Our training authority equips public welding schools and their plate workshops. We are tendering for a portable oxy-fuel cutting carriage, with its rail and a steering grip, to replace hand-held cutting of straight edges and weld bevels.

1. Quantity: 500 sets a year.
2. Cut steel plate 5 to 30 mm thick, at 50 to 1,000 mm/min, adjustable under way and in both directions.
3. Powered run of 1,500 mm on the rail, with a pull of 50 N along it. The torch may wander 0.5 mm at most to either side.
4. The carriage must also run on bare plate, steered by one hand, and roll freely when the operator wishes.
5. Travel stop and reverse, free rolling and cutting oxygen must all be worked at the grip.
6. The torch must adjust 70 mm across and 50 mm in height, and tilt to any angle from 0 to 45 degrees.
7. The holder must also accept our spare machine torches, whose barrels are 31.75 mm in diameter. Tips are our stock three-seat type with a 30 degree taper.
8. Gases: acetylene at 0.3 bar and oxygen at 7 bar. Inlets G1/4 to EN 560, left-hand for fuel. Gas-tight to ISO 9090.
9. Supply: 220 V AC, single phase, earthed.
10. Carriage and rail together: 15 kg at most. With hoses off, the carriage must stow within 500 x 400 x 300 mm. No rail piece may be longer than 1.1 m.
11. Students lean on things. Nothing may bend or break under 200 N down on the grip or 100 N down on the torch holder.
12. It works beside flame, spatter and hot plate. School workshops must be able to service it with ordinary hand tools.

The designer's answer:

**What the cut asks of the machine**

The cut itself puts no force on the torch. The drive has to overcome rolling resistance and hose drag, which I estimate at 10 N together. The brief asks for 50 N, and on an 80 mm wheel that is 50 x 0.04 = 2 N m at the axle. The top speed of 1,000 mm/min is only 4 turns a minute. The structural loads come from hands: 200 N on the grip and 100 N on the torch.

**Friction wheels or a rack**

A pinion on a toothed rail would give the full 50 N whatever the weight on it. It would not drive on bare plate, so the carriage would need a second set of driven wheels. I choose two driven wheels and a trailing caster. About 88 N rests on the driven wheels. With friction between 0.23 and 0.5 they slip at 20 to 45 N, so I accept a shortfall in pull to get one drive for both uses.

**Staying straight on a flat rail**

V-shaped wheels on a profiled rail guide well, but they run badly on plate. Instead the rail is a flat S355 strip, 108 mm wide and 3.04 mm thick, with three grooves 1.9 mm deep. Each wheel and the caster roller has a rib 1.6 mm high that runs in a groove. The guide wheel's rib is 3.6 mm wide in a 3.97 mm groove, which leaves 0.19 mm to each side. The far wheel's rib is 3 mm, so it can't bind across the gauge. Off the rail all three roll on ribs of one height.

The torch stands within about 10 mm of the axle line, so yaw hardly moves the cut sideways. A one-piece rail would break the storage limit. Two halves, each 914 mm over its dovetail tongue, lock together. The 25 mm holes take 0.8 kg out of the pair.

**A thousand to one between the wheels**

A brushed motor of 30 W at 4,200 rpm needs a ratio of 1,050. One single-start worm of module 0.8 would need a wheel 840 mm across. Two stages, of 30 and 35 teeth, fit in a hand-sized case and give 4,200 / 1,050 x π x 80 = 1,005 mm/min.

Two such worms waste most of the power. At an estimated 15% efficiency, 2 N m at the axle needs 2 / (1,050 x 0.15) = 0.013 N m from the motor. Its rating is 30 W / 440 rad/s = 0.068 N m. The alloy steel worms run on bronze wheels in grease. The axle turns in two 6201 bearings.

The motor is 104 mm long and the wheels' inner faces are 79 mm apart, so it can't lie across between them. It lies lengthwise in a body that rises at 25 degrees, which also brings the grip up to the hand.

**Letting go of the drive**

The worms lock themselves, so the carriage can't be pushed with the drive engaged. The last worm wheel therefore runs loose on the axle, and a keyed collar with 60 face teeth couples it. The spring presses with about 90 N. Without friction the 60 degree teeth hold 90 / tan 30° x 12.25 mm = 1.9 N m, and friction adds to that. The wheels slip at 45 x 0.04 = 1.8 N m at most, so they give way first. A trigger under the grip draws the collar back through a sheathed wire.

**Carrying the torch outboard**

A 20 mm stainless bar with a rack carries the torch across, 43 mm per turn of its knob. For height a rack would let the torch sink when released. An M10 screw holds by itself and moves 1.5 mm a turn. Tilt is about a 12 mm pin in a slit brass head, clamped by a wing screw.

At full reach and 45 degrees of tilt the torch holder is 197 mm from the centre line and 145 mm beyond the bar's housing. There 100 N gives 14.5 N m, and 14,500 / 740 mm³ = 20 MPa in the bar at its rack. Where the bar steps down to 14 mm, 64 mm from the load, it is 6,400 / 267 mm³ = 24 MPa. The torch also hangs up to 59 mm behind the bar and twists it with 5.9 N m. The guide bolt's 3.9 mm point, 9 mm from the axis, takes 660 N, or 55 MPa in shear.

A steel counterweight of 1.0 kg sits on the bar's far end. At full reach it acts 120 mm inside the near wheel. The torch and its hoses, about 1 kg, act 129 mm outside it.

**Gas to the tip, and the thumb's part in it**

A brass block on top of the gear case holds two needle valves and a quarter-turn style cock for cutting oxygen. The cock turns 60 degrees. A rod links it to a thumb lever at the head of the grip, with equal arms of 22 mm.

Acetylene forms a dangerous compound with copper-rich metal. The machined brass that it wets unmixed is therefore C360, below 65% copper; the bought tip is copper. The fuel hose has left-hand unions and notched nuts, and the two inlet valves have different threads, so they can't be swapped. The torch's inner tubes are brazed and leak-tested in the open. The 31.75 mm barrel then slides over them as a vented cover, and the holder's ring fits the spare torches too.

**Castings, bar and sheet for 500 a year**

Body, handle and gear case are hollow and curved. At this volume sand casting in A356 suits them, with 4 mm walls in body and handle, and draft from the parting line. A die-casting tool would serve too few pieces. The cross housing, torch clamp, gas bracket and bevel head are small and branched, so they are investment cast and then bored. Shafts, wheels and gas fittings are turned. The shield, gas levers and bearing covers are laser-cut sheet. A double steel shield stands 17 mm off the body's side, toward the torch.

**Wires, hoses and the order they go in**

The gear case is built first: worm shaft, motor, then axle with clutch. The body slides over the motor and the handle plugs into its neck. The clutch wire is set while the case is still open, and then the cover goes on. The control board comes in on the bottom plate, with slack in its leads so that the plate can be let down to reach fuse and plugs. Gas block, shield, slides and torch follow. The packings are renewed by taking off the knob or lever and unscrewing the gland. With the body off, the motor screws out with its worm.

**Against the brief**

The model that follows doesn't yet have the outrigger roller, the clamp for hoses and cord, the no-volt switch or the shorter grip (or weight moved forward) called for below; all but the clamp hold up its release.

- Speed: 1,005 mm/min at the motor's rated 4,200 rpm. The board gives it at most 100 V of its rated 110, though it needs only a fifth of its rated torque, so both ends of the range are to be tested, as is cutting 5 to 30 mm plate. Adjusting under way in both directions: met, as the dial on the body works whichever way the toggle is set.
- Run: met, 1,504 mm with all three wheels on the rail. The caster could stand only 4 mm further back.
- Pull of 50 N: missed. The gearing gives it, but the wheels slip at 20 to 45 N. Ballast can't cure it: 50 / 0.23 = 217 N on the wheels would break the 15 kg limit. Will the buyer accept 20 N, or pay for a rack on the rail, and a stiffer clutch spring to hold its 2 N m?
- Wander: to be tested. The rib allows 0.19 mm and the rail joint 0.15 mm; the rest depends on laying the rail.
- Bare plate and free rolling: met. The ribs are level, and the trigger draws the collar back 4.1 mm where 0.8 mm parts the teeth. Both wheels are keyed to one axle, so one scrubs in a curve.
- Controls at the grip: met. The travel toggle is on the grip's end.
- Adjustment: met, with 80 mm across, 60 mm in height and 0 to 45 degrees. At 45 degrees the torch must be set 12 mm lower in its clamp.
- Torches, tips, inlets and supply: met, with a 31.8 mm ring, a 30 degree seat, G1/4 valves, left-hand for fuel, and a 220 V supply earthed at the body. Gas-tightness is to be tested on every set at 10 bar, and so is the earth path on to handle and gear case.
- Mass: met as modelled, 13.2 kg estimated. That leaves 1.8 kg for the added roller, clamp and larger switch, which are still to be weighed. Stowed size: met, about 425 x 320 x 240 mm. Rail pieces: met, 914 mm.
- 200 N on the grip: met at the neck joint. At the grip's end the load acts 134 mm behind it, so 27 N m / 22 mm puts 610 N on each of two M4 screws, or 70 MPa. On bare plate the caster can swing forward, so that its roller stands 14 mm ahead of its pivot. With the pivot 210 mm behind the axle, 200 x 0.109 = 22 N m would then outweigh the carriage's 95 x 0.179 = 17 N m and tip it back. The pivot therefore stands 234 mm behind the axle, where 200 x 0.085 = 17 N m meets 95 x 0.203 = 19 N m. The caster then takes about 285 N and is to be tested. Only 2 / 0.22 = 9 N is left on the wheels, which hold 9 x 0.045 = 0.4 N m against tipping sideways. At full reach torch and counterweight pull 10 x (0.174 - 0.075) = 1 N m toward the torch, so the outrigger roller called for below must catch the carriage here too. The grip's upper edge reaches about 12 mm further back, where 200 x 0.097 = 19 N m leaves nothing in hand, so the grip must be shortened or weight moved forward.
- 100 N on the torch holder: missed, as a free carriage tips over first. Bar and guide bolt hold; the clamps, and the height slide at the top of its travel, are to be tested. An outrigger roller on the torch side must catch the carriage, moving with the cross bar and staying inside the cut, as the plate outside drops away. Whether it stands far enough out there is still open.
- Heat and spatter: to be tested. Service with hand tools: met for the packings, not shown for clutch wire and motor. The wire is clamped inside the gear case, so for either job the cover must be drawn off the axle with its pressed bearing. A trial must show that a school can do this, or the clamp must move outside. New torch hoses would need a crimping tool, so they come as spares with their ends already crimped.

Some weak spots remain. At the top of its travel the height slide is held over only 23 mm, by one of its two gib screws. About 10 N of pull at the gas inlets can lift a wheel, so the hoses must be led slack. A clamp low on the body, on the side away from the flame, must take their tug and that of the mains cord, which leaves nearly as high up; a pull test is to set its height. Spatter has only 0.3 mm of room under the ribs, so the grooves need brushing. A power failure stops travel but leaves the gas on, and there is no separate emergency stop. The buyer must be asked whether the cutting oxygen should shut off with the power. A no-volt switch with a stop button must replace the mains toggle, so that travel can't restart by itself; it needs more room, which has to be found among the leads in the body.

design.py (build123d, millimetres) builds the pieces and their assembly, and ends with product, the parts list, where each made piece names the folder of its shop programs. Its other words: bodies: what moves as one, the first standing still; joins: how the copies of a body hold; joints: a tree, each at 0 in the pose drawn; stops: copies that meet at the end of a range; loops: pins that close a linkage; couples: gears, screws, belts and cables; followers: pushed along until they touch; springs: their two ends; cables: drawn only; order: each copy with the way it comes from, and how far; show: about six seconds of the product at work; yearly: how many are made in a year; spec: the ratings, loads, sizes and flows of such a product; drives: what moves each axis; tools: tool points with their payload. Part 1 of 4:

FILE: design.py
"""Oxy-fuel track cutting carriage with steering grip, on its perforated rail."""

from functools import cache
from math import acos, asin, cos, degrees, pi, radians, sin, tan
from typing import NamedTuple

from build123d import *


PX, NX, PY, NY, PZ, NZ = (1, 0, 0), (-1, 0, 0), (0, 1, 0), (0, -1, 0), (0, 0, 1), (0, 0, -1)
SIDES = (-1, 1)  # torch side, far side
COARSE = {3: 0.5, 4: 0.7, 5: 0.8, 6: 1, 8: 1.25, 10: 1.5}  # ISO 261
K_FACTOR = 0.38
TIGHT = 0.02  # undersize of a dowel's seat
SEAT_698, SEAT_608, SEAT_6201, JOURNAL_608, JOURNAL_6201 = 18.99, 21.99, 31.99, 8.009, 12.01  # N7 housings, k6 journals
JOURNAL_698 = 7.99  # g6, so that the worm shaft slides in and out of its upper bearing


class Bore(NamedTuple):
    """A hole from its mouth. Kinds: drill, flat (square floor), ream, bore, tap, thread (tapped in a hole listed before it)."""

    kind: str
    d: float
    at: tuple
    way: tuple
    depth: float
    through: bool = False
    sink: float = 0  # diameter of a 90 degree lead-in
    fine: float = 0  # pitch, if not coarse

    @property
    def pitch(self):
        return self.fine or COARSE[self.d]


class Gear(NamedTuple):
    """Involute teeth, and the pitch diameter of the single-start worm that drives them."""

    module: float
    teeth: int
    width: float
    worm: float = 0
    backlash: float = 0.1

    @property
    def helix(self):
        return degrees(asin(self.module / self.worm)) if self.worm else 0

    @property
    def d(self):
        return self.module * self.teeth / cos(radians(self.helix))

    @property
    def tip(self):
        return self.d + 2 * self.module

    @property
    def lead(self):
        return pi * self.d / self.teeth

    @property
    def centres(self):
        return (self.d + self.worm) / 2


def polar(r, angle, x=0, y=0):
    return x + r * cos(radians(angle)), y + r * sin(radians(angle))


def turn(x, y, angle):
    return polar(x, angle, *polar(y, angle + 90))


def at_y(point, y):
    return point[0], y, point[1]


def down(kind, d, z, depth, **more):
    return Bore(kind, d, (0, 0, z), NZ, depth, **more)


def up(kind, d, z, depth, **more):
    return Bore(kind, d, (0, 0, z), PZ, depth, **more)


def land(d, z0, z1, c0=0, c1=0):
    """One diameter of a turned profile, as (diameter, z) points, with its chamfers."""
    return [*([(d - 2 * c0, z0)] if c0 else []), (d, z0 + c0), (d, z1 - c1), *([(d - 2 * c1, z1)] if c1 else [])]


def hex_land(flats, z0, z1):
    """The same for a hexagon, whose corners are chamfered at 30 degrees."""
    rise = 0.09 * flats * tan(radians(30))
    return [(0.98 * flats, z0), (1.16 * flats, z0 + rise), (1.16 * flats, z1 - rise), (0.98 * flats, z1)]


def notched(nut):
    """A hexagon's profile with the notch in its corners that marks a left-hand thread."""
    (across, z0), (_, z1) = nut[1:3]
    a, b = (z0 + z1) / 2 - 0.5, (z0 + z1) / 2 + 0.5
    return [*nut[:2], (across, a), *land(round(0.89 * across, 1), a, b), (across, b), *nut[2:]]


def unfolded(points, t, start):
    """Points (x, height) of a square flange, laid flat behind a bend that begins at y = start."""
    return [(x, start + pi / 2 * (1 + K_FACTOR) * t + h - 2 * t, *r) for x, h, *r in points]


def both_sides(half):
    return [*half, *[(x, -y, *r) for x, y, *r in reversed(half)]]


# ---------------------------------------------------------------- rail
RAIL_LENGTH = 900  # two interlocking halves give the 1800 mm rail, which no table takes whole
RAIL_LOCK = [(0, 15), (14, 11, 2), (14, 33, 2), (0, 29)]  # dovetail tongue, beside the socket for its mate
RAIL_END, RAIL_WIDTH, RAIL_T, RAIL_PLAY = 352, 108, 3.04, 0.15
TRAVEL = (-1400, 180)  # at the rear end the caster has left the rail, and is free to swivel
GAUGE, GROOVE_WIDTH, GROOVE_DEPTH = 90, 3.97, 1.9
GROOVES = (-GAUGE / 2, 0, GAUGE / 2)
RAIL_HOLE, RAIL_PITCH, RAIL_ROW = 25, 50, 22
RAIL_HOLES = [(RAIL_LENGTH - first - RAIL_PITCH * k, s * RAIL_ROW) for s, first in zip(SIDES, (40, 65)) for k in range(17)]

# ---------------------------------------------------------------- drive line: u along the sloping body, y across, w square to both
WHEEL_D, SLOPE = 80, 25
AXLE_Z = RAIL_T + WHEEL_D / 2
DRIVE = Location((0, 0, AXLE_Z), (0, -SLOPE, 0))
REARWARD, PLUMB, UPWARD = (at_y(polar(1, a - SLOPE), 0) for a in (0, -90, 90))


def uw(x, z, *radius):
    return (*turn(x, z - AXLE_Z, -SLOPE), *radius)


# The bronze wheels are hobbed without a throat, and bed in to their worms in an hour's run on the bench
FIRST_STAGE = Gear(0.8, 30, 7, worm=10, backlash=0.15)
AXLE_STAGE = Gear(1, 35, 8, worm=16, backlash=0.15)  # 4200 rpm / (30 x 35) on an 80 mm wheel gives 1005 mm/min
MOTOR_W, SHAFT_U, SHAFT_Y = 33, AXLE_STAGE.centres, -FIRST_STAGE.centres
BEARING_698, BEARING_608, BEARING_6201 = (8, 19, 6), (8, 22, 7), (12, 32, 10)  # all sealed, 2RS

# ---------------------------------------------------------------- gear case, inside
# It is filled with 120 g of polyglycol worm-gear grease, NLGI 1. Cover, cap, motor flange and the screws that reach inside are set on liquid gasket.
HALF_WIDTH, CASE_FACE, CASE_NOSE, CASE_TOP, SEAM, MOTOR_FACE = 35, 30, 30, 131, 62, 74
WALL, STOCK, DRAFT = 4, 1.5, 1.5
AXLE_BEARING_Y, CASE_FLOOR, CASE_BOSS_R = 25, -32, 24.5
SPIGOT_HALF, SPIGOT_TOP, SPIGOT_R = 30, 65, 15
LOWER_BEARING_W, UPPER_BEARING_W, MOTOR_PILOT, GREASE_AT = -28, 44, 22, (42, MOTOR_W)
CASE_ROOM = [uw(-17, 116.5, 4), uw(-17, 68, 4), uw(-CASE_BOSS_R, 58, 4), (-CASE_BOSS_R * tan(radians(45 + SLOPE / 2)), -CASE_BOSS_R, CASE_BOSS_R), (42, -CASE_BOSS_R, 4), (55, -12, 5), (55, 46, 5), uw(21, 116.5, 5)]
CASE_BOSSES = [  # outline, and the y to which it stands
    ([(2, -29), (7, -21, 3), (58, -21), (58, -29)], 12),
    ([(-5, UPPER_BEARING_W), (60, UPPER_BEARING_W), (60, 56), (-5, 56)], -3)]
FORK_U, FORK_Y, WIRE_ARM, WIRE_W = 22, 0, 21, -7
COVER_SCREWS = [uw(-23.5, 69), uw(-23, 110), uw(8, 125), (57, 56), (55.5, -23.5)]
COVER_DOWELS = [uw(-23.5, 95), (58.5, 20)]
RETAINER_SCREWS = [polar(20, a) for a in (60, 180, 300)]
CAP_SCREW_R = 14.5
MOTOR_SCREWS = [(13 * a, 27.5 * b) for a in SIDES for b in SIDES]
BODY_SCREW_U, BODY_SCREW_W = 68, (13, 46)
HOUSING_SCREWS = [(20 * a, 21 * b) for a in SIDES for b in SIDES]
BRACKET_SCREWS = [(-22, 12 * s) for s in SIDES]
LUG_SCREWS = [(-24, 124), (-24, 113)]
BAR_X, BAR_Z = -61, 100
COCK_AT, COCK_STOP_R = (22, 142), 17
COCK_STOP_AT = polar(COCK_STOP_R, 270, *COCK_AT)
CASE_HOLES = [
    Bore("bore", SEAT_6201, (0, -HALF_WIDTH, 0), PY, 10, True, 33),
    *[Bore("tap", 3, at_y(p, -HALF_WIDTH), PY, 6.5) for p in RETAINER_SCREWS],
    *[Bore("tap", 4, at_y(uw(*p), -HALF_WIDTH), PY, 8) for p in LUG_SCREWS],
    Bore("ream", 5 - TIGHT, at_y(uw(*COCK_STOP_AT), -HALF_WIDTH), PY, 9),
    *[Bore("tap", 4, at_y(p, CASE_FACE), NY, 9) for p in COVER_SCREWS],
    *[Bore("ream", 3 - TIGHT, at_y(p, CASE_FACE), NY, 6) for p in COVER_DOWELS],
    Bore("bore", SEAT_608, (SHAFT_U, SHAFT_Y, -CASE_NOSE), PZ, 10, True, 23),
    Bore("drill", 21.5, (SHAFT_U, SHAFT_Y, -CASE_NOSE), PZ, CASE_NOSE + UPPER_BEARING_W - 0.3),  # its point leaves the upper seat's lead-in
    Bore("bore", SEAT_698, (SHAFT_U, SHAFT_Y, UPPER_BEARING_W), PZ, BEARING_698[2]),
    Bore("flat", 15, (SHAFT_U, SHAFT_Y, UPPER_BEARING_W + BEARING_698[2]), PZ, 7, True),  # the bearing is levered out through it
    *[Bore("tap", 3, (SHAFT_U + s * CAP_SCREW_R, SHAFT_Y, -CASE_NOSE), PZ, 10, True) for s in SIDES],
    Bore("ream", 5 - TIGHT, (FORK_U, FORK_Y, -CASE_NOSE), PZ, 10, True),
    Bore("bore", MOTOR_PILOT, (MOTOR_FACE, 0, MOTOR_W), NX, 20, True, 23),
    *[Bore("tap", 4, (MOTOR_FACE, y, MOTOR_W + w), NX, 10) for y, w in MOTOR_SCREWS],
    Bore("tap", 5, (SEAM, FORK_Y + WIRE_ARM, WIRE_W), NX, 7.5, True),
    *[Bore("tap", 4, (BODY_SCREW_U, s * SPIGOT_HALF, w), (0, -s, 0), 11.5) for s in SIDES for w in BODY_SCREW_W],
    *[Bore("tap", 5, at_y(uw(-CASE_NOSE, BAR_Z + z), y), REARWARD, 16.5) for y, z in HOUSING_SCREWS],
    *[Bore("tap", 5, at_y(uw(x, CASE_TOP), y), PLUMB, 10) for x, y in BRACKET_SCREWS]]
CASE_OUTLINE = [uw(-CASE_NOSE, CASE_TOP), (-CASE_NOSE * tan(radians(45 + SLOPE / 2)), -CASE_NOSE, CASE_NOSE), (SEAM, -CASE_NOSE),
                (SEAM, (CASE_TOP - AXLE_Z) / cos(radians(SLOPE)) - SEAM * tan(radians(SLOPE)))]
COVER_BOSS = 46
COVER_HOLES = [
    Bore("bore", SEAT_6201, (0, AXLE_BEARING_Y, 0), PY, 10, True, 33),
    *[Bore("tap", 3, at_y(p, AXLE_BEARING_Y), PY, 10, True) for p in RETAINER_SCREWS],
    *[Bore("drill", 4.5, at_y(p, CASE_FACE), PY, 5, True) for p in COVER_SCREWS],
    Bore("tap", 6, at_y(GREASE_AT, CASE_FACE), PY, 5, True),
    *[Bore("ream", 3.03, at_y(p, CASE_FACE), PY, 5, True) for p in COVER_DOWELS]]
RETAINER_D, RETAINER_BORE, RETAINER_T = 50, 27, 1.21
BEARING_CAP = [*land(35.5, -3, 0, 0.5), *land(21.9, 0, 1.9, 0, 0.3)]
BEARING_CAP_HOLES = [down("flat", 17.5, 1.9, 1.5), *[Bore("drill", 3.4, (s * CAP_SCREW_R, 0, -3), PZ, 3, True) for s in SIDES]]

# ---------------------------------------------------------------- worms, wheels, clutch
MOTOR_D, MOTOR_LENGTH, MOTOR_FLANGE, MOTOR_SHAFT, BRUSH_U = 52, 104, 4, 22, 163
MOTOR_WORM = [*land(11.6, -8, 8, 1.6, 1.6), *land(7.6, 8, 13), *land(17, 13, 43, 0.5, 0.5)]  # overhung, so it screws out of its wheel with the motor
MOTOR_WORM_HOLES = [down("ream", 8.02, 43, 18, sink=8.8), Bore("tap", 4, (8.5, 0, 35), NX, 6, True)]
WORM_SHAFT = [*land(JOURNAL_608, -27.5, -21, 0.5), *land(12, -21, -9), *land(18, -9, 9, 2, 2), *land(12, 9, 22), *land(JOURNAL_698, 22, 49.5, 0, 0.5)]
WHEEL_PIN_W = 25.5
WORM_SHAFT_HOLES = [Bore("drill", 2.5, (0, -4.1, WHEEL_PIN_W), PY, 8.2, True), up("tap", 4, WORM_SHAFT[0][1], 8)]  # cross pin, puller thread
FIRST_WHEEL = [*land(16, -11, -3.5, 0.5), *land(FIRST_STAGE.tip, -3.5, 3.5), *land(11.5, 3.5, 11, 0, 0.3)]
FIRST_WHEEL_HOLES = [down("ream", 8.01, 11, 22, through=True, sink=8.6), Bore("drill", 2.5, (8, 0, WHEEL_PIN_W - MOTOR_W), NX, 16, True)]
WHEEL_IN, WHEEL_OUT, WHEEL_KEYWAY, KEY_Y, CLUTCH_KEY_Y = 39.5, 51, 7.8, 43, -1
AXLE_ENDS = (-WHEEL_OUT, WHEEL_OUT - 0.5)  # the near disc seats on the axle, so its screw can't pinch the loose worm wheel; the far one clamps its bearing
AXLE_SHOULDERS = (-12.3, 23)
AXLE = [*land(11.97, AXLE_ENDS[0], -35.5, 0.5), *land(JOURNAL_6201, -35.5, AXLE_SHOULDERS[0]), *land(13.94, *AXLE_SHOULDERS, 0.3, 0.15),
        *land(JOURNAL_6201, AXLE_SHOULDERS[1], 35.5), *land(11.97, 35.5, AXLE_ENDS[1], 0, 0.5)]
AXLE_HOLES = [up("tap", 5, AXLE_ENDS[0], 10), down("tap", 5, AXLE_ENDS[1], 10)]
AXLE_KEYWAYS = [(-KEY_Y, 10, 3.5), (KEY_Y, 10, 3.5), (CLUTCH_KEY_Y, 16, 4.5)]  # DIN 6885 4 x 4: middle, length, floor
KEY = 4
# The clutch is a 60 degree face serration. Its spring presses it into the nearest tooth, within 2.1 mm of travel, and seats it without play.
CLUTCH_TEETH, CLUTCH_ANGLE, CLUTCH_BORE, CLUTCH_D = 60, 60, 22, 27
CLUTCH_CREST, CLUTCH_RECESS, CLUTCH_Z = 0.4, 0.9, 5.5  # over and under the teeth's mid-plane; that plane, from the worm wheel's middle
CLUTCH_SLOPE = pi / (2 * CLUTCH_TEETH * tan(radians(CLUTCH_ANGLE / 2)))  # of the roots, which meet on the axis
CLUTCH_Y = SHAFT_Y + CLUTCH_Z
AXLE_WHEEL = [*land(17.5, -7.9, -4, 0.3), *land(AXLE_STAGE.tip, -4, 4), *land(CLUTCH_D, 4, CLUTCH_Z + CLUTCH_CREST)]
AXLE_WHEEL_HOLES = [down("flat", CLUTCH_BORE, CLUTCH_Z + CLUTCH_CREST, CLUTCH_CREST + CLUTCH_RECESS), down("ream", 12.07, CLUTCH_Z + CLUTCH_CREST, 13.8, through=True)]
COLLAR_END, FORK_FLANGE = 16, round(FORK_Y + 2.1 - CLUTCH_Y, 1)
SPRING_CUP, SPRING_PILOT, SPRING_GUIDE = 23.5, 18, 2  # a cup in the collar and a pilot on the seat centre the spring, clear of the key
COLLAR_LIP, PILOT_END = COLLAR_END + SPRING_GUIDE, AXLE_SHOULDERS[1] - SPRING_GUIDE
COLLAR = [*land(CLUTCH_D, -CLUTCH_CREST, 5), *land(22, 5, FORK_FLANGE), *land(CLUTCH_D, FORK_FLANGE, COLLAR_LIP, 0, 0.5)]
COLLAR_HOLES = [up("flat", CLUTCH_BORE, -CLUTCH_CREST, CLUTCH_CREST + CLUTCH_RECESS), down("ream", 14, COLLAR_END, COLLAR_END + CLUTCH_CREST, through=True, sink=14.8),
                down("flat", SPRING_CUP, COLLAR_LIP, SPRING_GUIDE)]
COLLAR_KEYWAY, CLUTCH_LIFT, FORK_SWING = 8.8, 4.1, 10.8  # the teeth part after 0.8; the rest is reserve for the wire's stretch
SPRING_SEAT = [*land(SPRING_PILOT, PILOT_END, AXLE_SHOULDERS[1], 0.5), *land(24, AXLE_SHOULDERS[1], AXLE_BEARING_Y - 0.5),
               *land(18, AXLE_BEARING_Y - 0.5, AXLE_BEARING_Y)]  # the spacer from the axle's shoulder to the inner ring
SPRING_SEAT_HOLES = [up("ream", 12.07, AXLE_SHOULDERS[1], 2, through=True), up("flat", 14.5, PILOT_END, SPRING_GUIDE)]
CLUTCH_SPRING = dict(wire=2.2, outer=23, active_coils=3, free_length=29, fitted_length=round(AXLE_SHOULDERS[1] - CLUTCH_Y - COLLAR_END, 2))
FORK_T, FORK_HALF, FORK_WEB = 2.66, 17, 15
FORK_BEND = FORK_HALF - 2 * FORK_T
WIRE_EYE = (FORK_U + FORK_WEB - FORK_T, FORK_Y + WIRE_ARM, WIRE_W)
CLUTCH_FORK = both_sides(unfolded([(-6, FORK_WEB + FORK_U + 6, 5), (5, FORK_WEB + FORK_U + 6, 5), (14, 13, 4), (WIRE_ARM + 5, 13, 3)], FORK_T, FORK_BEND))
CLUTCH_FORK_HOLES = [Bore("ream", d, (0, FORK_HALF, h), NY, 2 * FORK_HALF, True) for d, h in ((5.1, FORK_WEB), (4 - TIGHT, FORK_WEB + FORK_U))]

# ---------------------------------------------------------------- running gear
# Each wheel and the caster's roller has a rib in one of the rail's grooves. Off the rail they roll on these ribs, which are all of one height
RIB_HEIGHT, RIB_EDGE, GUIDE_RIB, FAR_RIB = 1.6, 0.15, 3.6, 3  # the far rib is narrower, so that it can't bind across the gauge


def ribbed(d, z0, z1, edge, middle, width):
    """A tread with its rib."""
    a, b = middle - width / 2, middle + width / 2
    return [*land(d, z0, a, edge), *land(d + 2 * RIB_HEIGHT, a, b, RIB_EDGE, RIB_EDGE), *land(d, b, z1, 0, edge)]


GUIDE_WHEEL, PLAIN_WHEEL = ([*land(17.5, HALF_WIDTH, WHEEL_IN, 0.3), *ribbed(WHEEL_D, WHEEL_IN, WHEEL_OUT, 0.5, GAUGE / 2, rib)] for rib in (GUIDE_RIB, FAR_RIB))
DISC_SCREWS = [polar(24, a) for a in (130, 250, 10)]
WHEEL_HOLES = [up("ream", 12, HALF_WIDTH, 16, through=True, sink=12.8), *[Bore("tap", 3, (*p, WHEEL_OUT), NZ, 6.5) for p in DISC_SCREWS]]
DISC_FACE = 58
DISC = land(70, WHEEL_OUT, DISC_FACE, 0.3, 1.5)
DISC_HOLES = [down("drill", 5.5, DISC_FACE, 7, through=True, sink=11.2), *[Bore("drill", 3.4, (*p, DISC_FACE), NZ, 7, True) for p in DISC_SCREWS]]
CASTER_X, CASTER_TOP, TRAIL, ROLLER_D, BELLY, CASTER_LOCK_Z = 234, 29, 14, 24, 33, 40  # so far back that a hand on the grip can't tip it straight back over a caster swung forward
ROLLER_Z = RAIL_T + ROLLER_D / 2
CASTER_T, CASTER_HALF = 1.9, 11
CASTER_BEND = CASTER_HALF - 2 * CASTER_T
CASTER_FORK = both_sides(unfolded([(-14, 18, 4), (23.5, 25.5, 8), (23.5, 5.5, 9), (6, 5.5, 1)], CASTER_T, CASTER_BEND))
CASTER_FORK_HOLES = [Bore("drill", 6.1, (TRAIL, CASTER_HALF, CASTER_TOP - ROLLER_Z), NY, 2 * CASTER_HALF, True)]
CASTER_EYE = (-6, 8, 2)  # along, down, diameter
STEM_SPIGOT, STEM_FLAT, CASTER_UNLOCK = 6, 3, 540  # the wing screw squares the caster by the flat, and frees it in a turn and a half
CASTER_KEEPER = (9.7, 48)  # y and z of the screw that keeps the freed caster in
CASTER_STEM = [*land(STEM_SPIGOT - 0.1, -CASTER_T, 0, 0.3), *land(13, 0, 4), *land(9.95, 4, 7.5), *land(8, 7.5, 14.5), *land(9.95, 14.5, 17.2),
               *land(7, 17.2, 20.8), *land(9.95, 20.8, 25, 0, 0.5)]
ROLLER = ribbed(ROLLER_D, -8.7, 8.7, 1, 0, GUIDE_RIB)
ROLLER_HOLES = [down("ream", 6, 8.7, 17.4, through=True, sink=6.6)]
ROLLER_PIN = [*land(12, -12.2, -CASTER_HALF, 0.4), *land(5.94, -CASTER_HALF, 11.2), *land(5, 11.2, 11.95), *land(5.94, 11.95, 13.5, 0, 0.4)]

# ---------------------------------------------------------------- body
BODY_TOP, SHOULDER_R, NECK_U, NECK_HALF, NECK_W, NECK_D = 70, 20, 205, 28, 34, 44
BARREL = [(172, HALF_WIDTH, -7, BODY_TOP, SHOULDER_R, 5), (178, 34.3, -6.5, BODY_TOP, 19.5, 5.5), (185, 31.5, -4.5, 69.5, 17, 7.5),
          (192, 28.7, -1.5, 69, 14.5, 9.5), (199, NECK_HALF, 1, 68.5, 14, 10), (NECK_U + 3, NECK_HALF, 2, 68, 14, 10)]  # u, half width, bottom, top, radii
WEDGE_HALF, DIAL_FACE, DIAL_W, WEDGE_REAR, CASTER_BOSS_R, CASTER_BOSS_TOP = 33, 187, -43, 199, 11, 55
SHIELD_BOSS_AT, SHIELD_PAD = (84, 68), 37
SWITCH_AT, EARTH_AT = (140, 78), (166, 53)  # mains switch and earth screw on the far side
PLATE_SCREWS = [(x, s * 25) for x in (84, 188) for s in SIDES]
VENTS = [(99, 27, 59, 5.6), (169, -50, -28, 6)]  # u, from w, to w, width
BRUSH_BOSS, BRUSH_BOSS_Y, NECK_SCREW_U = 23, 41, 199
SHOULDER_AT = (SHOULDER_R - HALF_WIDTH, BODY_TOP - (HALF_WIDTH - SHOULDER_R) * tan(radians(DRAFT)) - SHOULDER_R / cos(radians(DRAFT)))
NAME_PLATE_U, NAME_PLATE_ARC, NAME_PLATE_T = (70, 120), (20, 84), 0.46
NAME_SCREWS = [(76, 35), (114, 35)]  # u, angle up the shoulder


def on_shoulder(u, angle, lift=0):
    """A point on the body's near shoulder, and the way into the wall."""
    return (u, *polar(SHOULDER_R + lift, 180 - angle, *SHOULDER_AT)), (0, *polar(1, -angle))


BODY_HOLES = [
    *[Bore("drill", 16, (BRUSH_U, s * BRUSH_BOSS_Y, MOTOR_W), (0, -s, 0), 11, True, 17) for s in SIDES],
    *[Bore("drill", 4.5, (BODY_SCREW_U, s * HALF_WIDTH, w), (0, -s, 0), 7, True) for s in SIDES for w in BODY_SCREW_W],
    *[Bore("flat", 9, (NECK_SCREW_U, s * (NECK_HALF + 0.5), NECK_W), (0, -s, 0), 3.5) for s in SIDES],
    *[Bore("drill", 4.5, (NECK_SCREW_U, s * (NECK_HALF - 3), NECK_W), (0, -s, 0), 6, True) for s in SIDES],
    Bore("flat", 24, at_y(uw(*SHIELD_BOSS_AT), -SHIELD_PAD - STOCK), PY, STOCK),
    Bore("tap", 5, at_y(uw(*SHIELD_BOSS_AT), -SHIELD_PAD), PY, 9, True),
    Bore("flat", 14, at_y(uw(*SWITCH_AT), WEDGE_HALF), NY, 1),
    Bore("drill", 6.2, at_y(uw(*SWITCH_AT), WEDGE_HALF - 1), NY, 4, True),
    Bore("flat", 10, at_y(uw(*EARTH_AT), WEDGE_HALF), NY, 1),
    Bore("drill", 4.5, at_y(uw(*EARTH_AT), WEDGE_HALF - 1), NY, 4, True),
    Bore("bore", NECK_D, (NECK_U, 0, NECK_W), NX, 13, True, NECK_D + 1),
    Bore("flat", 18, (DIAL_FACE + 0.5, 0, DIAL_W), NX, 1.5),
    Bore("drill", 8.3, (DIAL_FACE - 1, 0, DIAL_W), NX, 5, True),
    Bore("drill", 3, (DIAL_FACE, 11.5, DIAL_W), NX, 6, True),
    Bore("drill", 3, (DIAL_FACE, 0, DIAL_W + 31), NX, 0.6),  # index dot for the dial
    Bore("flat", 10.5, (SEAM, FORK_Y + WIRE_ARM, WIRE_W), PX, 12, True),  # passes over the clutch cable's adjuster
    Bore("ream", 10, at_y(uw(CASTER_X, BELLY), 0), UPWARD, CASTER_BOSS_TOP - BELLY + 0.5, True, 10.8),
    Bore("tap", 6, at_y(uw(CASTER_X + CASTER_BOSS_R + 5, CASTER_LOCK_Z), 0), tuple(-v for v in REARWARD), 13, True),
    Bore("flat", 9, at_y(uw(CASTER_X, CASTER_KEEPER[1]), CASTER_KEEPER[0] + 2.5), NY, 2.5),
    Bore("tap", 3, at_y(uw(CASTER_X, CASTER_KEEPER[1]), CASTER_KEEPER[0]), NY, 5.2, True),
    *[Bore("tap", 4, at_y(uw(x, BELLY), y), UPWARD, 9, True) for x, y in PLATE_SCREWS]]
NAME_HOLES = [Bore("tap", 3, *on_shoulder(u, a), 5, True) for u, a in NAME_SCREWS]
BOTTOM_PLATE, BOTTOM_T = both_sides([(75, 34.5, 3), (196, 34.5, 9)]), 1.52
BOARD_X, BOARD_SIZE, BOARD_T, STANDOFF = 134, (84, 46), 1.6, 10
BOARD_HOLES = [(38 * a, 19 * b) for a in SIDES for b in SIDES]
BOARD_Z = BELLY - BOTTOM_T + STANDOFF
BOARD_PLUGS = {  # pins of the keyed headers for mains, motor, speed dial and grip
    "J1": [(-28 + 7.92 * k, 17.5) for k in range(2)], "J2": [(5.5, -4 - 5.7 * k) for k in range(2)],
    "J3": [(37, 2.5 * k) for k in (-1, 0, 1)], "J4": [(2.5 + 5.7 * k, 11.5 - 5.7 * row) for row in range(2) for k in range(2)]}
BOARD_PEGS = [(BOARD_PLUGS[plug][0][0] + x, BOARD_PLUGS[plug][0][1] - 6) for plug, pegs in (("J2", (-6.2, 6.2)), ("J4", (-5.2, 10.9))) for x in pegs]  # Mega-Fit headers
DIAL_D, DIAL_U, DIAL_RIBS, DIAL_TICKS = 56, 193, 32, [240 - 30 * k for k in range(11)]
DIAL = land(DIAL_D, 0, 12, 0.5, 1)
DIAL_HOLES = [down("ream", 6.03, 12, 12, through=True), Bore("drill", 4.3, (0, -DIAL_D / 2, 6), PY, 16), Bore("tap", 4, (0, -12, 6), PY, 10, True)]
DIAL_FLUTE, TICK_WIDTH, TICK_DEPTH = (DIAL_D / 2 + 0.7, 2), 0.8, 0.2  # flute: distance of its centre, radius

# ---------------------------------------------------------------- handle
HEAD_HALF, HEAD_EDGE, SOCKET_U, SOCKET_W = 26, 9, 224, 66
HEAD = [(NECK_U - 20, 4), (243, 4, 11), (256, 36, 20), (248, 64, 11), (NECK_U - 20, 64)]
GRIP_END, GRIP_FALL = (305, 98), 40
GRIP = Plane(at_y(uw(*GRIP_END), 0), x_dir=PY, z_dir=at_y(polar(1, -GRIP_FALL - SLOPE), 0))
GRIP_ROWS = [(-130, 18, -17, 9, 10, 10), (-95, 18, -18, 16, 10, 10), (-65, 18, -21, 19, 10, 10), (-35, 18, -23, 21, 10, 10), (0, 18, -21, 22, 10, 10)]
CHEQUER_ALONG, CHEQUER_ACROSS, CHEQUER_WIDTH, CHEQUER_DEPTH = range(-76, -15, 5), (-9, -3.5, 2, 7.5), 1.2, 0.4
HANDLE_SPIGOT, HANDLE_THROAT, GRIP_CAP_D, GRIP_SCREW_IN = 11, 28, 28, 9
LEVER_PIVOT, SHEATH_W, LEVER_SWING, LEVER_T, NIPPLE_SEAT = (236, 33), 15.5, 12.4, 4.76, 2.5
LEVER_SLOT, SLOT_LENGTH, SLOT_WIDTH, SLOT_ROOF = Location((231.5, 0, 8), (0, SLOPE, 0)), 14, 5.56, 10  # milled plumb from below
CLUTCH_LEVER = [(-6, 6, 5), (-6, -27, 6), (-10, -43, 20), (-6, -72, 3), (1, -71, 3), (-1, -43, 15),  # trigger under the grip
                (NIPPLE_SEAT, -21, 10), (NIPPLE_SEAT, -14, 2), (6, -8, 5), (6, 6, 5)]
WIRE_D = 1.5
WIRE_END = (LEVER_PIVOT[0] + NIPPLE_SEAT, 0, SHEATH_W)  # the wire is threaded through the lever up to its cast nipple
CLUTCH_LEVER_HOLES = [down("ream", 6.1, LEVER_T, LEVER_T, through=True), Bore("drill", 2, (NIPPLE_SEAT, SHEATH_W - LEVER_PIVOT[1], LEVER_T / 2), NX, 9, True)]
INLET_FLANGE, INLET_SCREWS = (34, 2), [polar(14, a) for a in (0, 120, 240)]
ROD_END, LEVER_R, LEVER_LEAN, COCK_SWING = (201, 179), 22, 10, 60
ROD_START, THUMB_AT = polar(LEVER_R, 90 - LEVER_LEAN, *COCK_AT), polar(-LEVER_R, 90 - LEVER_LEAN, *ROD_END)
THUMB_Y = -29
HANDLE_HOLES = [
    Bore("flat", 38, (SOCKET_U, 0, SOCKET_W + 2), NZ, 2),
    Bore("drill", 20.5, (SOCKET_U, 0, SOCKET_W), NZ, 8, True),
    *[Bore("tap", 3, (SOCKET_U + u, y, SOCKET_W), NZ, 7.5, True) for u, y in INLET_SCREWS],
    Bore("bore", GRIP_CAP_D, tuple(GRIP.origin), tuple(-GRIP.z_dir), 13, sink=GRIP_CAP_D + 1),
    *[Bore("drill", 3.4, tuple(GRIP.from_local_coords((s * 18, 0, -GRIP_SCREW_IN))), (0, -s, 0), 6, True, 6.7) for s in SIDES],
    *[Bore("tap", 4, (NECK_SCREW_U, s * NECK_D / 2, NECK_W), (0, -s, 0), 9, True) for s in SIDES],
    Bore("ream", 6 - TIGHT, at_y(LEVER_PIVOT, HEAD_HALF), NY, 2 * HEAD_HALF, True),
    Bore("flat", 15, at_y(uw(*THUMB_AT), THUMB_Y - STOCK), PY, STOCK),
    Bore("tap", 4, at_y(uw(*THUMB_AT), THUMB_Y), PY, 8, True),
    Bore("flat", 4.2, (NECK_U - HANDLE_SPIGOT, 0, SHEATH_W), PX, 6),
    Bore("drill", 2.5, (NECK_U - HANDLE_SPIGOT, 0, SHEATH_W), PX, 16, True)]
HEAD_VENTS = [(51, 214, 234, 4.5), (41, 214, 233, 4.5)]  # w, from u, to u, width
GRIP_CAP = land(GRIP_CAP_D - 0.1, -13, -1, 0.4, 0.4)
GRIP_CAP_HOLES = [up("flat", 19, -13, 9), up("drill", 6.2, -4, 3, through=True), *[Bore("tap", 3, (s * GRIP_CAP_D / 2, 0, -GRIP_SCREW_IN), (-s, 0, 0), 5, True) for s in SIDES]]

# ---------------------------------------------------------------- heat shield
SHIELD_Y, SHIELD_T, BACKING_T, SHIELD_GAP = -52, 1.21, 1.52, 73
SHIELD = [(33, 120, 2), (33, 84, 8), (10, 60), (10, 10), (107, 10, 3), (118, 26, 4), (119.5, 68, 12), (113, 89, 4), (84, 120, 3)]
TRIM_AT, TAB_Z = (-12, -44), 100
BACKING = [(36, 117, 2), (36, 95, 3), (-4, 95, 0.7), (-4, 112, 2), (-20, 112, 2), (-20, 86, 2), (34, 86, 5), (42, 60, 20), (42, 13, 2), (105, 13, 3), (115, 27, 4), (116.5, 68, 12), (110, 88, 4), (83, 117, 3)]
TAB_BEND = TAB_Z - 2 * BACKING_T
RIVETS = [(83, 110), (109, 68), (97, 19)]
SHIELD_SCREW_AT = polar(AXLE_Z, 90, *turn(BODY_SCREW_U, BODY_SCREW_W[0], SLOPE))
SHIELD_HOLES = [(*SHIELD_BOSS_AT, 5.5), (*SHIELD_SCREW_AT, 5.5), *[(*p, 3.1) for p in RIVETS]]
BACKING_HOLES = [Bore("drill", 5.4, (TRIM_AT[0], TAB_Z, SHIELD_Y - TRIM_AT[1]), NY, BACKING_T, True)]  # for an M4 clinch nut
SHIELD_BOSS = [*land(27, 0, 2.5, 0, 0.8), *land(21, 2.5, 11, 0, 0.8)]
SHIELD_BOSS_HOLES = [down("flat", 9, 11, 9), down("drill", 5.5, 2, 2, through=True)]
BOSS_POST, SCREW_POST = land(19, 0, -SHIELD_Y - SHIELD_PAD, 0.3, 0.3), land(9, 0, -SHIELD_Y - HALF_WIDTH, 0.3, 0.3)
BOSS_POST_HOLES, SCREW_POST_HOLES = [down("drill", 5.5, 15, 15, through=True)], [down("drill", 4.5, 17, 17, through=True)]
LUG_PLATE, LUG_D, LUG_Z = (-30, -5.5, 107, 130, 4), 13, (114, 124)  # x from, x to, z from, z to, thickness
LUG_HOLES = [*[Bore("drill", 4.5, at_y(p, -HALF_WIDTH - 4), PY, 4, True) for p in LUG_SCREWS], Bore("drill", 4.5, (*TRIM_AT, LUG_Z[1]), NZ, 10, True)]
TRIM_SCREW = [*land(4, -30, -18, 0.4), *land(3, -18, -16.5), *land(4, -16.5, 0), *land(8, 0, 7), *land(15.5, 7, 14, 0.5, 0.5)]
TRIM_THREAD = (4, 0.7, -30, -18)  # tilts the shield about its boss before the shield's screws are tightened
TRIM_SPRING = dict(wire=0.8, outer=7, active_coils=6, free_length=18, fitted_length=LUG_Z[0] - TAB_Z)

# ---------------------------------------------------------------- cross slide, from the bar's axis
BAR_D, CROSS_RANGE, TORCH_Y = 20, (-20, 60), -154
PINION = Gear(0.8, 17, 12)
RACK_LINE, RACK_TEETH = 7.5, range(-27, 11)
PINION_X = RACK_LINE + PINION.d / 2
GUIDE_Y, GUIDE_FLOOR, LOCK_Y, WEIGHT_Y = 41, 8, -45, 82  # the groove never comes under the lock
BAR_SHOULDER, BAR_SPIGOT = -113, 14
CROSS_BAR = [*land(BAR_SPIGOT - 0.04, -131, BAR_SHOULDER, 0.5), *land(BAR_D - 0.05, BAR_SHOULDER, 114, 0.5, 1)]
GUIDE_GROOVE = (GUIDE_Y - CROSS_RANGE[1], GUIDE_Y - CROSS_RANGE[0], 3.97)  # ends of the bolt's run, width
GUIDE_FLATS, GUIDE_THREAD = 7.938, (5, 0.8, -13.5, -1.6)
GUIDE_BOLT = [*land(3.9, -16, -13.5, 0.2), *land(5, -13.5, -1.6, 0.5), *land(3.9, -1.6, 0), *hex_land(GUIDE_FLATS, 0, 3.5)]  # its dog point runs in the groove
LOCK_PAD = land(4.8, 0, 4, 0.3, 0.3)  # keeps the lock bolt from burring the bar
HOUSING_TUBE, HOUSING_FLANGE, PINION_BOSS = (31, -52, 49), (23, 66, 54), (25, -17, 34)  # d, from, to; face, width, height; d, from, to
HOUSING_BACK = -CASE_NOSE - BAR_X
HOUSING_HOLES = [
    Bore("ream", BAR_D, (0, HOUSING_TUBE[1], 0), PY, HOUSING_TUBE[2] - HOUSING_TUBE[1], True, BAR_D + 1),
    Bore("flat", 17, (PINION_X, 0, PINION_BOSS[2]), NZ, 8),
    Bore("flat", 16, (PINION_X, 0, PINION_BOSS[2] - 8), NZ, PINION_BOSS[2] - 8 + PINION.width / 2),
    Bore("thread", 18, (PINION_X, 0, PINION_BOSS[2]), NZ, 6.5, fine=1),
    Bore("ream", 8, (PINION_X, 0, -PINION.width / 2), NZ, 11, True),
    Bore("tap", 6, (-25, LOCK_Y, 0), PX, 16, True),
    Bore("tap", 5, (-17, GUIDE_Y, 0), PX, 8, True),
    *[Bore("drill", 5.5, (HOUSING_BACK, y, z), NX, 8, True) for y, z in HOUSING_SCREWS]]
KNOB_PIN, CAP_HEIGHT = 5, 8
PINION_SHAFT = [*land(7.96, -16, -6, 0.5), *land(PINION.tip, -6, 6), *land(11, 6, 31.7), *land(7.96, 31.7, 58, 0, 0.5)]
PINION_HOLES = [Bore("drill", 2.5, (0, -4, PINION_BOSS[2] + CAP_HEIGHT + 0.2 + KNOB_PIN), PY, 8, True)]
CAP_FLATS, CAP_THREAD = 20.637, (18, 1, -5, -1.5)
HEX_CAP = [*land(18, -5, -1.5, 0.6), *land(16.4, -1.5, 0), *land(20.4, 0, 1.5), *hex_land(CAP_FLATS, 1.5, CAP_HEIGHT)[1:]]
HEX_CAP_HOLES = [up("flat", 12.5, -5, 3), up("ream", 8, -2, 10, through=True)]
KNOB_D, KNOB_FLUTES, KNOB_FLUTE = 43, 8, (24.5, 4.5)
KNOB = [*land(19, 0, 22, 0.5), *land(KNOB_D, 22, 34, 0.8, 1), (28, 35.2), (26, 36.8), (14, 37.5)]
KNOB_RAYS, KNOB_RAY, RAY_WIDTH, RAY_FLOOR = 12, (4, 11.5), 1.2, 36.4  # sunburst on the crown
KNOB_HOLES = [up("ream", 8, 0, 17, sink=8.6), Bore("drill", 2.5, (0, -9.5, KNOB_PIN), PY, 19, True)]
WEIGHT_D, WEIGHT_T, WEIGHT_DROP, WEIGHT_BOLT = 82, 26, 24, 155  # hung under the bar; angle of its bolt
COUNTERWEIGHT = land(WEIGHT_D, 0, WEIGHT_T, 2, 2)
WEIGHT_HOLES = [Bore("ream", BAR_D, (0, -WEIGHT_DROP, WEIGHT_T), NZ, WEIGHT_T, True, BAR_D + 1),
                Bore("drill", 14, (*polar(30, -WEIGHT_BOLT, 0, -WEIGHT_DROP), WEIGHT_T / 2), (*polar(-1, -WEIGHT_BOLT), 0), 9),
                Bore("tap", 10, (*polar(21, -WEIGHT_BOLT, 0, -WEIGHT_DROP), WEIGHT_T / 2), (*polar(-1, -WEIGHT_BOLT), 0), 13, True)]

# ---------------------------------------------------------------- height slide, from the lead screw's axis at the bar's height
LEAD_ANGLE, COLUMN_X, HEIGHT_RANGE = 3, 7, (-2, 58)
SLIDE = Location((BAR_X, TORCH_Y, BAR_Z), (0, LEAD_ANGLE, 0)) * Pos(COLUMN_X, 0, 0)
COLUMN_HALF, COLUMN_BACK, COLUMN_Z = 12.5, 19, (-33, 40)
DOVETAIL_HALF, DOVETAIL_DEPTH, DOVETAIL_ANGLE, SLIDE_PLAY = 11.5, 3, 60, 0.01
POCKET_HALF, POCKET_FRONT, POCKET_TOP, POCKET_R = 7, -7.5, 36, 3
TENON, TENON_TOP, FOOT_SCREWS = 10, -18, [(10.5 * s, -24) for s in SIDES]
FOOT_EAR, EAR_BLEND = 9, 6.5
COLUMN_HOLES = [down("tap", 18, COLUMN_Z[1], 7, fine=1), *[Bore("drill", 3.2, at_y(p, -COLUMN_HALF), PY, 8, True) for p in FOOT_SCREWS]]
NUT_Z, NUT_HEIGHT, NUT_WIDTH = 29, 8, 13.4
BRACKET_BACK = BAR_SHOULDER - TORCH_Y
# Two locked set screws press a gib on the column's back, and so its dovetail on both flanks. The lead nut keys the gib
GIB_T, GIB_HALF, GIB_Z, GIB_SCREWS, GIB_SCREW = 1.52, 11.3, (-12, 47), (NUT_Z - 9, NUT_Z + 9), 25
WAY_FLOOR = COLUMN_BACK + 1.7
SLIDE_BRACKET = [(-16.5, 48, 6), (-16.5, 10, 7), (-20, 5, 4), (-20, -5, 4), (-15, -13, 5), (17.5, -13, 6), (17.5, 48, 6)]
WING_Y, KEEPER_Y, NUT_SCREW_Y = 27.5, 34, 28
BAR_FLAT, BAR_FLAT_END = 6, TORCH_Y + WING_Y + 3.3  # the wing screw bears on a flat of the bar's spigot, and the keeper bolt passes through it
CROSS_BAR_HOLES = [Bore("drill", 4.1, (*polar(BAR_SPIGOT / 2, LEAD_ANGLE), TORCH_Y + KEEPER_Y), (*polar(-1, LEAD_ANGLE), 0), BAR_SPIGOT, True)]
SLIDE_BRACKET_HOLES = [
    Bore("ream", 7, (0, BRACKET_BACK, NUT_Z), NY, BRACKET_BACK - WAY_FLOOR, True),
    *[Bore("tap", 4, (0, BRACKET_BACK, z), NY, 10, True) for z in GIB_SCREWS],
    *[Bore("drill", 4.5, (0, WAY_FLOOR, z), PY, 10.5) for z in GIB_SCREWS],
    Bore("drill", 3.2, (17.5, NUT_SCREW_Y, NUT_Z), NX, 6),
    Bore("tap", 3, (11.5, NUT_SCREW_Y, NUT_Z), NX, 8.5, True),
    Bore("bore", BAR_SPIGOT, (-COLUMN_X, BRACKET_BACK, 0), NY, 19, sink=BAR_SPIGOT + 0.8),
    Bore("tap", 6, (-20, WING_Y, 0), PX, 7, True),
    Bore("tap", 4, (17.5, KEEPER_Y, 0), NX, 18, True)]
LEAD_NUT = [*land(14.6, -7, WAY_FLOOR), *land(7.03, WAY_FLOOR, 35, 0, 0.5)]
LEAD_NUT_HOLES = [Bore("tap", 10, (0, NUT_HEIGHT / 2, 0), NY, NUT_HEIGHT, True)]
LEAD_THREAD = (10, 1.5, -32.5, 33)
LEAD_SCREW = [*land(10, -32.5, 33, 1), *land(7.8, 33, 35.5), *land(12, 35.5, 38), *land(7.96, 38, 64, 0, 0.5)]
LEAD_SCREW_HOLES = [Bore("drill", 2.5, (0, -4, COLUMN_Z[1] + CAP_HEIGHT + 0.2 + KNOB_PIN), PY, 8, True)]
FOOT_STUB, STUB_GROOVE = 19, (16.8, -41.3, -37.7)  # the swivel screw lies in this groove, so the torch can't drop with its clamp slack
COLUMN_FOOT = [*land(FOOT_STUB - 0.03, -48.5, STUB_GROOVE[1], 0.5), *land(*STUB_GROOVE), *land(FOOT_STUB - 0.03, STUB_GROOVE[2], -35), *land(28, -35, TENON_TOP - 0.2, 0, 0.5)]
COLUMN_FOOT_HOLES = [Bore("tap", 3, at_y(p, -TENON / 2), PY, TENON, True) for p in FOOT_SCREWS]

# ---------------------------------------------------------------- bevel joint, from the pin's axis under the column
BEVEL = SLIDE * Pos(0, 0, -57)
BEVEL_RANGE, PIN_D, STOP_R, STOP_DEPTH = (0, 45), 12, 10, 5
BEVEL_STOP = (STOP_R, 270 + BEVEL_RANGE[0], 270 + BEVEL_RANGE[1], 4.2)  # arc groove: radius, from, to, width
SLEEVE_D, SLEEVE_END, SCALE_D, SCALE_X, HEAD_SOCKET_TOP = 24, 23.5, 31.5, (-19, -12), 22
LUG_TILT, LUG_X, LUG_SCREW, LUG_HALF, SLIT, CROSS_SLIT = 30, 6, 17, 7, 1.5, (-3.5, 2.5)
SLIT_SAW = (80, 24, -35)  # diameter, and its centre where the slit ends
LUG_OUT, LUG_FACE = Vector(0, *polar(-1, 90 - LUG_TILT)), Vector(0, *polar(-1, -LUG_TILT))
LUG_AT = Vector(LUG_X, 0, 0) + LUG_OUT * LUG_SCREW
SWIVEL_SCREW, SWIVEL_EAR, SWIVEL_EAR_D = (10.5, 17.5), 10, 9.6
SOCKET_SLIT = (SLEEVE_D / 2 + 0.3, 1)  # height and width of the half slit that frees the socket's ears from the sleeve
BEVEL_HEAD_HOLES = [
    Bore("ream", PIN_D, (SCALE_X[0], 0, 0), PX, SLEEVE_END - SCALE_X[0], True, PIN_D + 0.6),
    Bore("bore", FOOT_STUB, (0, 0, HEAD_SOCKET_TOP), NZ, 14, sink=FOOT_STUB + 0.8),
    Bore("tap", 4, at_y(SWIVEL_SCREW, -SWIVEL_EAR), PY, 2 * SWIVEL_EAR, True),
    Bore("flat", 4.5, at_y(SWIVEL_SCREW, -SWIVEL_EAR), PY, SWIVEL_EAR),
    Bore("tap", 6, tuple(LUG_AT + LUG_FACE * LUG_HALF), tuple(-LUG_FACE), 2 * LUG_HALF, True),
    Bore("flat", 6.6, tuple(LUG_AT + LUG_FACE * LUG_HALF), tuple(-LUG_FACE), LUG_HALF)]
BEVEL_TICKS = range(90, 136, 9)
ARM_X, TORCH_X, RING_D, RING_Z, EAR_X, EAR_HALF = (23.6, 33.5), 50, 42, (20, 44), 74, 8
COLLAR_X, ARM_HALF = -24, 11
BEVEL_PIN = [*land(PIN_D - 0.04, -28.5, ARM_X[0], 0.5), *land(PIN_D + 0.02, *ARM_X, 0, 0.5)]

CROSS_PIN_X = 28.5  # keeps the torch on the bevel pin when the clamp is hot
BEVEL_PIN_HOLES = [Bore("flat", 5, (0, -PIN_D / 2, COLLAR_X), PY, 1.5), Bore("drill", 2.5, (0, -6.1, CROSS_PIN_X), PY, 12.2, True)]
BEVEL_COLLAR = land(27.5, -28.5, SCALE_X[0] - 0.1, 0.5, 0.3)
BEVEL_COLLAR_HOLES = [down("ream", PIN_D, SCALE_X[0] - 0.1, 9.4, through=True, sink=PIN_D + 0.6), Bore("tap", 4, (0, -13.75, COLLAR_X), PY, 8.5, True),
                      Bore("ream", 4 - TIGHT, (STOP_R, 0, SCALE_X[0] - 0.1), NZ, 9.4, True)]
TORCH_D = 31.75
TORCH_CLAMP_HOLES = [
    Bore("ream", PIN_D, (ARM_X[0], 0, 0), PX, 10, True, PIN_D + 0.6),
    Bore("drill", 2.5, (CROSS_PIN_X, ARM_HALF, 0), NY, ARM_HALF + 8.3),
    Bore("bore", TORCH_D + 0.05, (TORCH_X, 0, RING_Z[1]), NZ, RING_Z[1] - RING_Z[0], True, TORCH_D + 1),
    Bore("tap", 6, (EAR_X, -EAR_HALF, sum(RING_Z) / 2), PY, 2 * EAR_HALF, True),
    Bore("flat", 6.6, (EAR_X, -EAR_HALF, sum(RING_Z) / 2), PY, EAR_HALF),
    Bore("flat", 12, (EAR_X, -EAR_HALF - 4, sum(RING_Z) / 2), PY, 4)]

# ---------------------------------------------------------------- torch, from the foot of its barrel
# Base, plugs, tubes, head and nipples are brazed in the open, washed, and tested under water at 10 bar, each way by itself.
# The barrel is only a cover: it slides on over the base afterwards, is screwed to both ends, and is vented, so no gas can gather in it.
# Brass that unmixed acetylene wets has under 65 % copper, so that no acetylide forms: tubes and plugs too.
TORCH_FOOT = 15
TORCH = BEVEL * Pos(TORCH_X, 0, TORCH_FOOT)
TORCH_TOP, BARREL_Z, BARREL_WALL, PORT_R, PORTS = 84, (1, 73), 1.2, 11, (0, 120, 240)  # ports: fuel, preheat oxygen, cutting oxygen
TORCH_RANGE = (RING_Z[1] - TORCH_FOOT - BARREL_Z[1], RING_Z[1] - TORCH_FOOT)  # in its clamp; a 45 degree bevel needs it 12 down
TORCH_SPIGOT = TORCH_D - 2 * BARREL_WALL - 0.35  # slides into a drawn tube's bore at its smallest
BASE_TOP, HEAD_FOOT, TUBE_LAP = 38, 61, 3
TUBE_D, TUBE_WALL, TUBE_Z = 5, 0.7, (BASE_TOP - TUBE_LAP, HEAD_FOOT + TUBE_LAP)
BARREL_SCREW_ANGLES, BARREL_SCREW_Z, BARREL_SCREW_TOP, BARREL_VENTS = (60, 180), (33, 66), 15.45, (41, 58)  # on the far side, sunk under the barrel's skin


def radial(kind, d, across, angle, z, depth, **more):
    """A hole toward the axis, from a cylinder of the diameter across."""
    return Bore(kind, d, (*polar(across / 2, angle), z), (*polar(-1, angle), 0), depth, **more)


BARREL_HOLES = [*[radial("drill", 4.5, TORCH_D, a, z, 2, through=True, sink=7.6) for z in BARREL_SCREW_Z for a in BARREL_SCREW_ANGLES],
                *[radial("drill", 4.5, TORCH_D, 90, z, 2, through=True) for z in BARREL_VENTS]]
BASE_TAPS, HEAD_TAPS = ([radial("tap", 3, TORCH_SPIGOT, a, z, 6.5, sink=5.6) for a in BARREL_SCREW_ANGLES] for z in BARREL_SCREW_Z)
TORCH_HEAD = [*land(TORCH_SPIGOT, HEAD_FOOT, BARREL_Z[1], 0.5), *hex_land(TORCH_D, BARREL_Z[1], TORCH_TOP)]
TORCH_HEAD_HOLES = [h for a in PORTS for h in (
    Bore("flat", 9.1, (*polar(PORT_R, a), TORCH_TOP), NZ, 5), Bore("drill", 3.6, (*polar(PORT_R, a), TORCH_TOP - 5), NZ, 15, True),
    Bore("flat", 5.1, (*polar(PORT_R, a), HEAD_FOOT), PZ, TUBE_LAP))] + HEAD_TAPS
TORCH_BASE = land(TORCH_SPIGOT, 0, BASE_TOP, 1, 0.5)
TIP_SEAT = [(17, 12), (17 - 28 * tan(radians(15)), 26)]  # three-seat tip, 30 degree taper
SEAT_FEEDS = dict(zip(PORTS, (16, 21.5, 29)))  # height at which each port's cross hole meets the seat
PORT_PLUG = land(3, 12.9, 14.4)  # brazed on a shoulder in each cross hole's outer end
TORCH_BASE_HOLES = [up("flat", 20.5, 0, 12), up("flat", 9.2, 12, 19.5), up("thread", 22, 0, 9.5, fine=1.5),
                    *[Bore("flat", 5.1, (*polar(PORT_R, a), BASE_TOP), NZ, TUBE_LAP) for a in PORTS],
                    *[Bore("drill", 3.6, (*polar(PORT_R, a), TUBE_Z[0]), NZ, TUBE_Z[0] - z) for a, z in SEAT_FEEDS.items()],
                    *[radial("drill", 2.5, TORCH_SPIGOT, a, z, 11.5, through=True) for a, z in SEAT_FEEDS.items()],
                    *[radial("drill", 3.1, TORCH_SPIGOT, a, z, 1.6) for a, z in SEAT_FEEDS.items()], *BASE_TAPS]
TIP_NUT_FLATS, TIP_NUT_THREAD = 22.225, (22, 1.5, 1.5, 8)
TIP_NUT = [*hex_land(TIP_NUT_FLATS, -10, -1), *land(19.6, -1, 1.5), *land(22, 1.5, 8, 0, 1)]
TIP_NUT_HOLES = [down("drill", 15.5, 8, 18, through=True)]
TIP_END = -50

# ---------------------------------------------------------------- hose unions, from the nipple's mouth
# The fuel hose's two unions are left-hand and their nuts notched, so that it fits no oxygen port.
UNION_FLATS, NIPPLE_THREAD, TORCH_NIPPLE_RISE, OUTLET_RISE, HOSE_D = 14.287, (12, 1, -8, 0), 13.5, 28.5, 13
TORCH_NIPPLE = [*land(9, -TORCH_NIPPLE_RISE - 5, -8, 0.3), *land(12, -8, 0, 0.6, 0.6)]
OUTLET_NIPPLE = [*land(8, -OUTLET_RISE - 5, -OUTLET_RISE, 0.3), *land(10.4, -OUTLET_RISE, -8), *land(12, -8, 0, 0.6, 0.6)]
TORCH_NIPPLE_HOLES, OUTLET_NIPPLE_HOLES = ([down("drill", d, 0, rise + 5, through=True, sink=9)] for d, rise in ((4, TORCH_NIPPLE_RISE), (5, OUTLET_RISE)))
UNION_NUT = hex_land(UNION_FLATS, -8.5, 4.5)  # draws cone into cone, metal on metal
FUEL_UNION_NUT = notched(UNION_NUT)
UNION_NUT_HOLES = [up("flat", 11, -8.5, 11), up("drill", 7.2, 2.5, 2, through=True), up("thread", 12, -8.5, 9.4, fine=1)]
HOSE_TAIL = [(6, -1.5), *land(10.5, 0.75, 2.5),  # the cone runs out to the collar's rim, so only the cones meet
             *land(7, 2.5, 14), *land(6.2, 14, 16), *land(7, 16, 19), *land(6.2, 19, 21), *land(7, 21, 26, 0, 0.5)]
HOSE_TAIL_HOLES = [down("drill", 4, 26, 27.5, through=True)]
FERRULE_TOP = 27.5
FERRULE = [*land(15.3, 8.5, 12, 1.2, 0.4), *land(14.5, 12, FERRULE_TOP)[1:]]  # as turned; crimping closes it to 12.2 inside, 18% on the hose's wall
FERRULE_HOLES = [down("flat", HOSE_D + 0.5, FERRULE_TOP, 16), down("drill", 7, 11.5, 3, through=True)]

# ---------------------------------------------------------------- distributor, from the cock's axis: a along the needles, b along the inlets
# Every piece that gas wets is cleaned for oxygen service (ISO 15001), after brazing and plating, and put together free of oil.
# The valves are then leak-tested at 10 bar (ISO 9090).
GAS = Pos(*at_y(COCK_AT, 0))
GAS_TILT, GAS_HALF, GAS_PITCH, GAS_TOP, GAS_FRONT, INLET_A, INLET_B, NEEDLE_B, GLAND_FACE = 30, 28, 19, 33, -13, -3, 32, 12, 28


def ab(a, b, *radius):
    return (*turn(a, b, GAS_TILT), *radius)


NEEDLE_WAY, INLET_WAY = Vector(at_y(ab(1, 0), 0)), Vector(at_y(ab(0, 1), 0))
DISTRIBUTOR = [ab(GAS_FRONT, INLET_B), ab(GAS_FRONT, -3), (4, ab(GAS_FRONT, -3)[1]), ab(GLAND_FACE, 2),
               ab(GLAND_FACE, (GAS_TOP - GLAND_FACE * sin(radians(GAS_TILT))) / cos(radians(GAS_TILT))),
               ab((GAS_TOP - INLET_B * cos(radians(GAS_TILT))) / sin(radians(GAS_TILT)), INLET_B)]
INLET_THREADS, SPINDLE = (12, 10), 6.5  # fuel, oxygen: the check valves can't change places
GAS_SCREWS = [(24, 8.5 * s) for s in SIDES]  # b, y
LINER_SEAT, FEED_D, FEED_OFFSET, COCK_PORT = 10.9, 7, 1.7, 2.5  # the cock's feed lies off centre and keys its liner


def gland_box(centre, out):
    mouth, way = tuple(Vector(centre) + out * GLAND_FACE), tuple(-out)
    return [Bore("flat", 11, mouth, way, 10), Bore("thread", 12, mouth, way, 7, fine=1)]


def needle_valve(y):
    way = tuple(-NEEDLE_WAY)
    return [*gland_box(at_y(ab(0, NEEDLE_B), y), NEEDLE_WAY), Bore("flat", 7, at_y(ab(18, NEEDLE_B), y), way, 14.5),
            Bore("thread", 8, at_y(ab(18, NEEDLE_B), y), way, 8.8, fine=1), Bore("drill", 3.5, at_y(ab(3.5, NEEDLE_B), y), way, 5.5)]


DISTRIBUTOR_HOLES = [
    *needle_valve(-GAS_PITCH), *needle_valve(GAS_PITCH), *gland_box((0, 0, 0), Vector(NY)),
    Bore("bore", LINER_SEAT, (0, -18, 0), PY, 26), Bore("drill", FEED_D, (0, 8, FEED_OFFSET), PY, 13),
    *[Bore("tap", d, at_y(ab(INLET_A, INLET_B), s * GAS_PITCH), tuple(-INLET_WAY), 8.5, fine=1) for s, d in zip(SIDES, INLET_THREADS)],
    *[Bore("drill", 4.5, at_y(ab(INLET_A, INLET_B), s * GAS_PITCH), tuple(-INLET_WAY), depth) for s, depth in zip(SIDES, (22, 32))],
    *[Bore("flat", 8.1, (0, k * GAS_PITCH, GAS_TOP), NZ, 5) for k in (-1, 0, 1)],
    *[Bore("drill", 3.5, (0, k * GAS_PITCH, GAS_TOP - 5), NZ, 14 if k else 24) for k in (-1, 0, 1)],
    *[Bore("tap", 4, at_y(ab(GAS_FRONT, b), y), tuple(NEEDLE_WAY), 8.5) for b, y in GAS_SCREWS]]
NEEDLE = [(1.5, 1), (5.1, 5.5), (5.1, 10.8), *land(8, 10.8, 15.5, 0.6, 0.5), *land(SPINDLE - 0.03, 15.5, 55, 0, 0.4)]
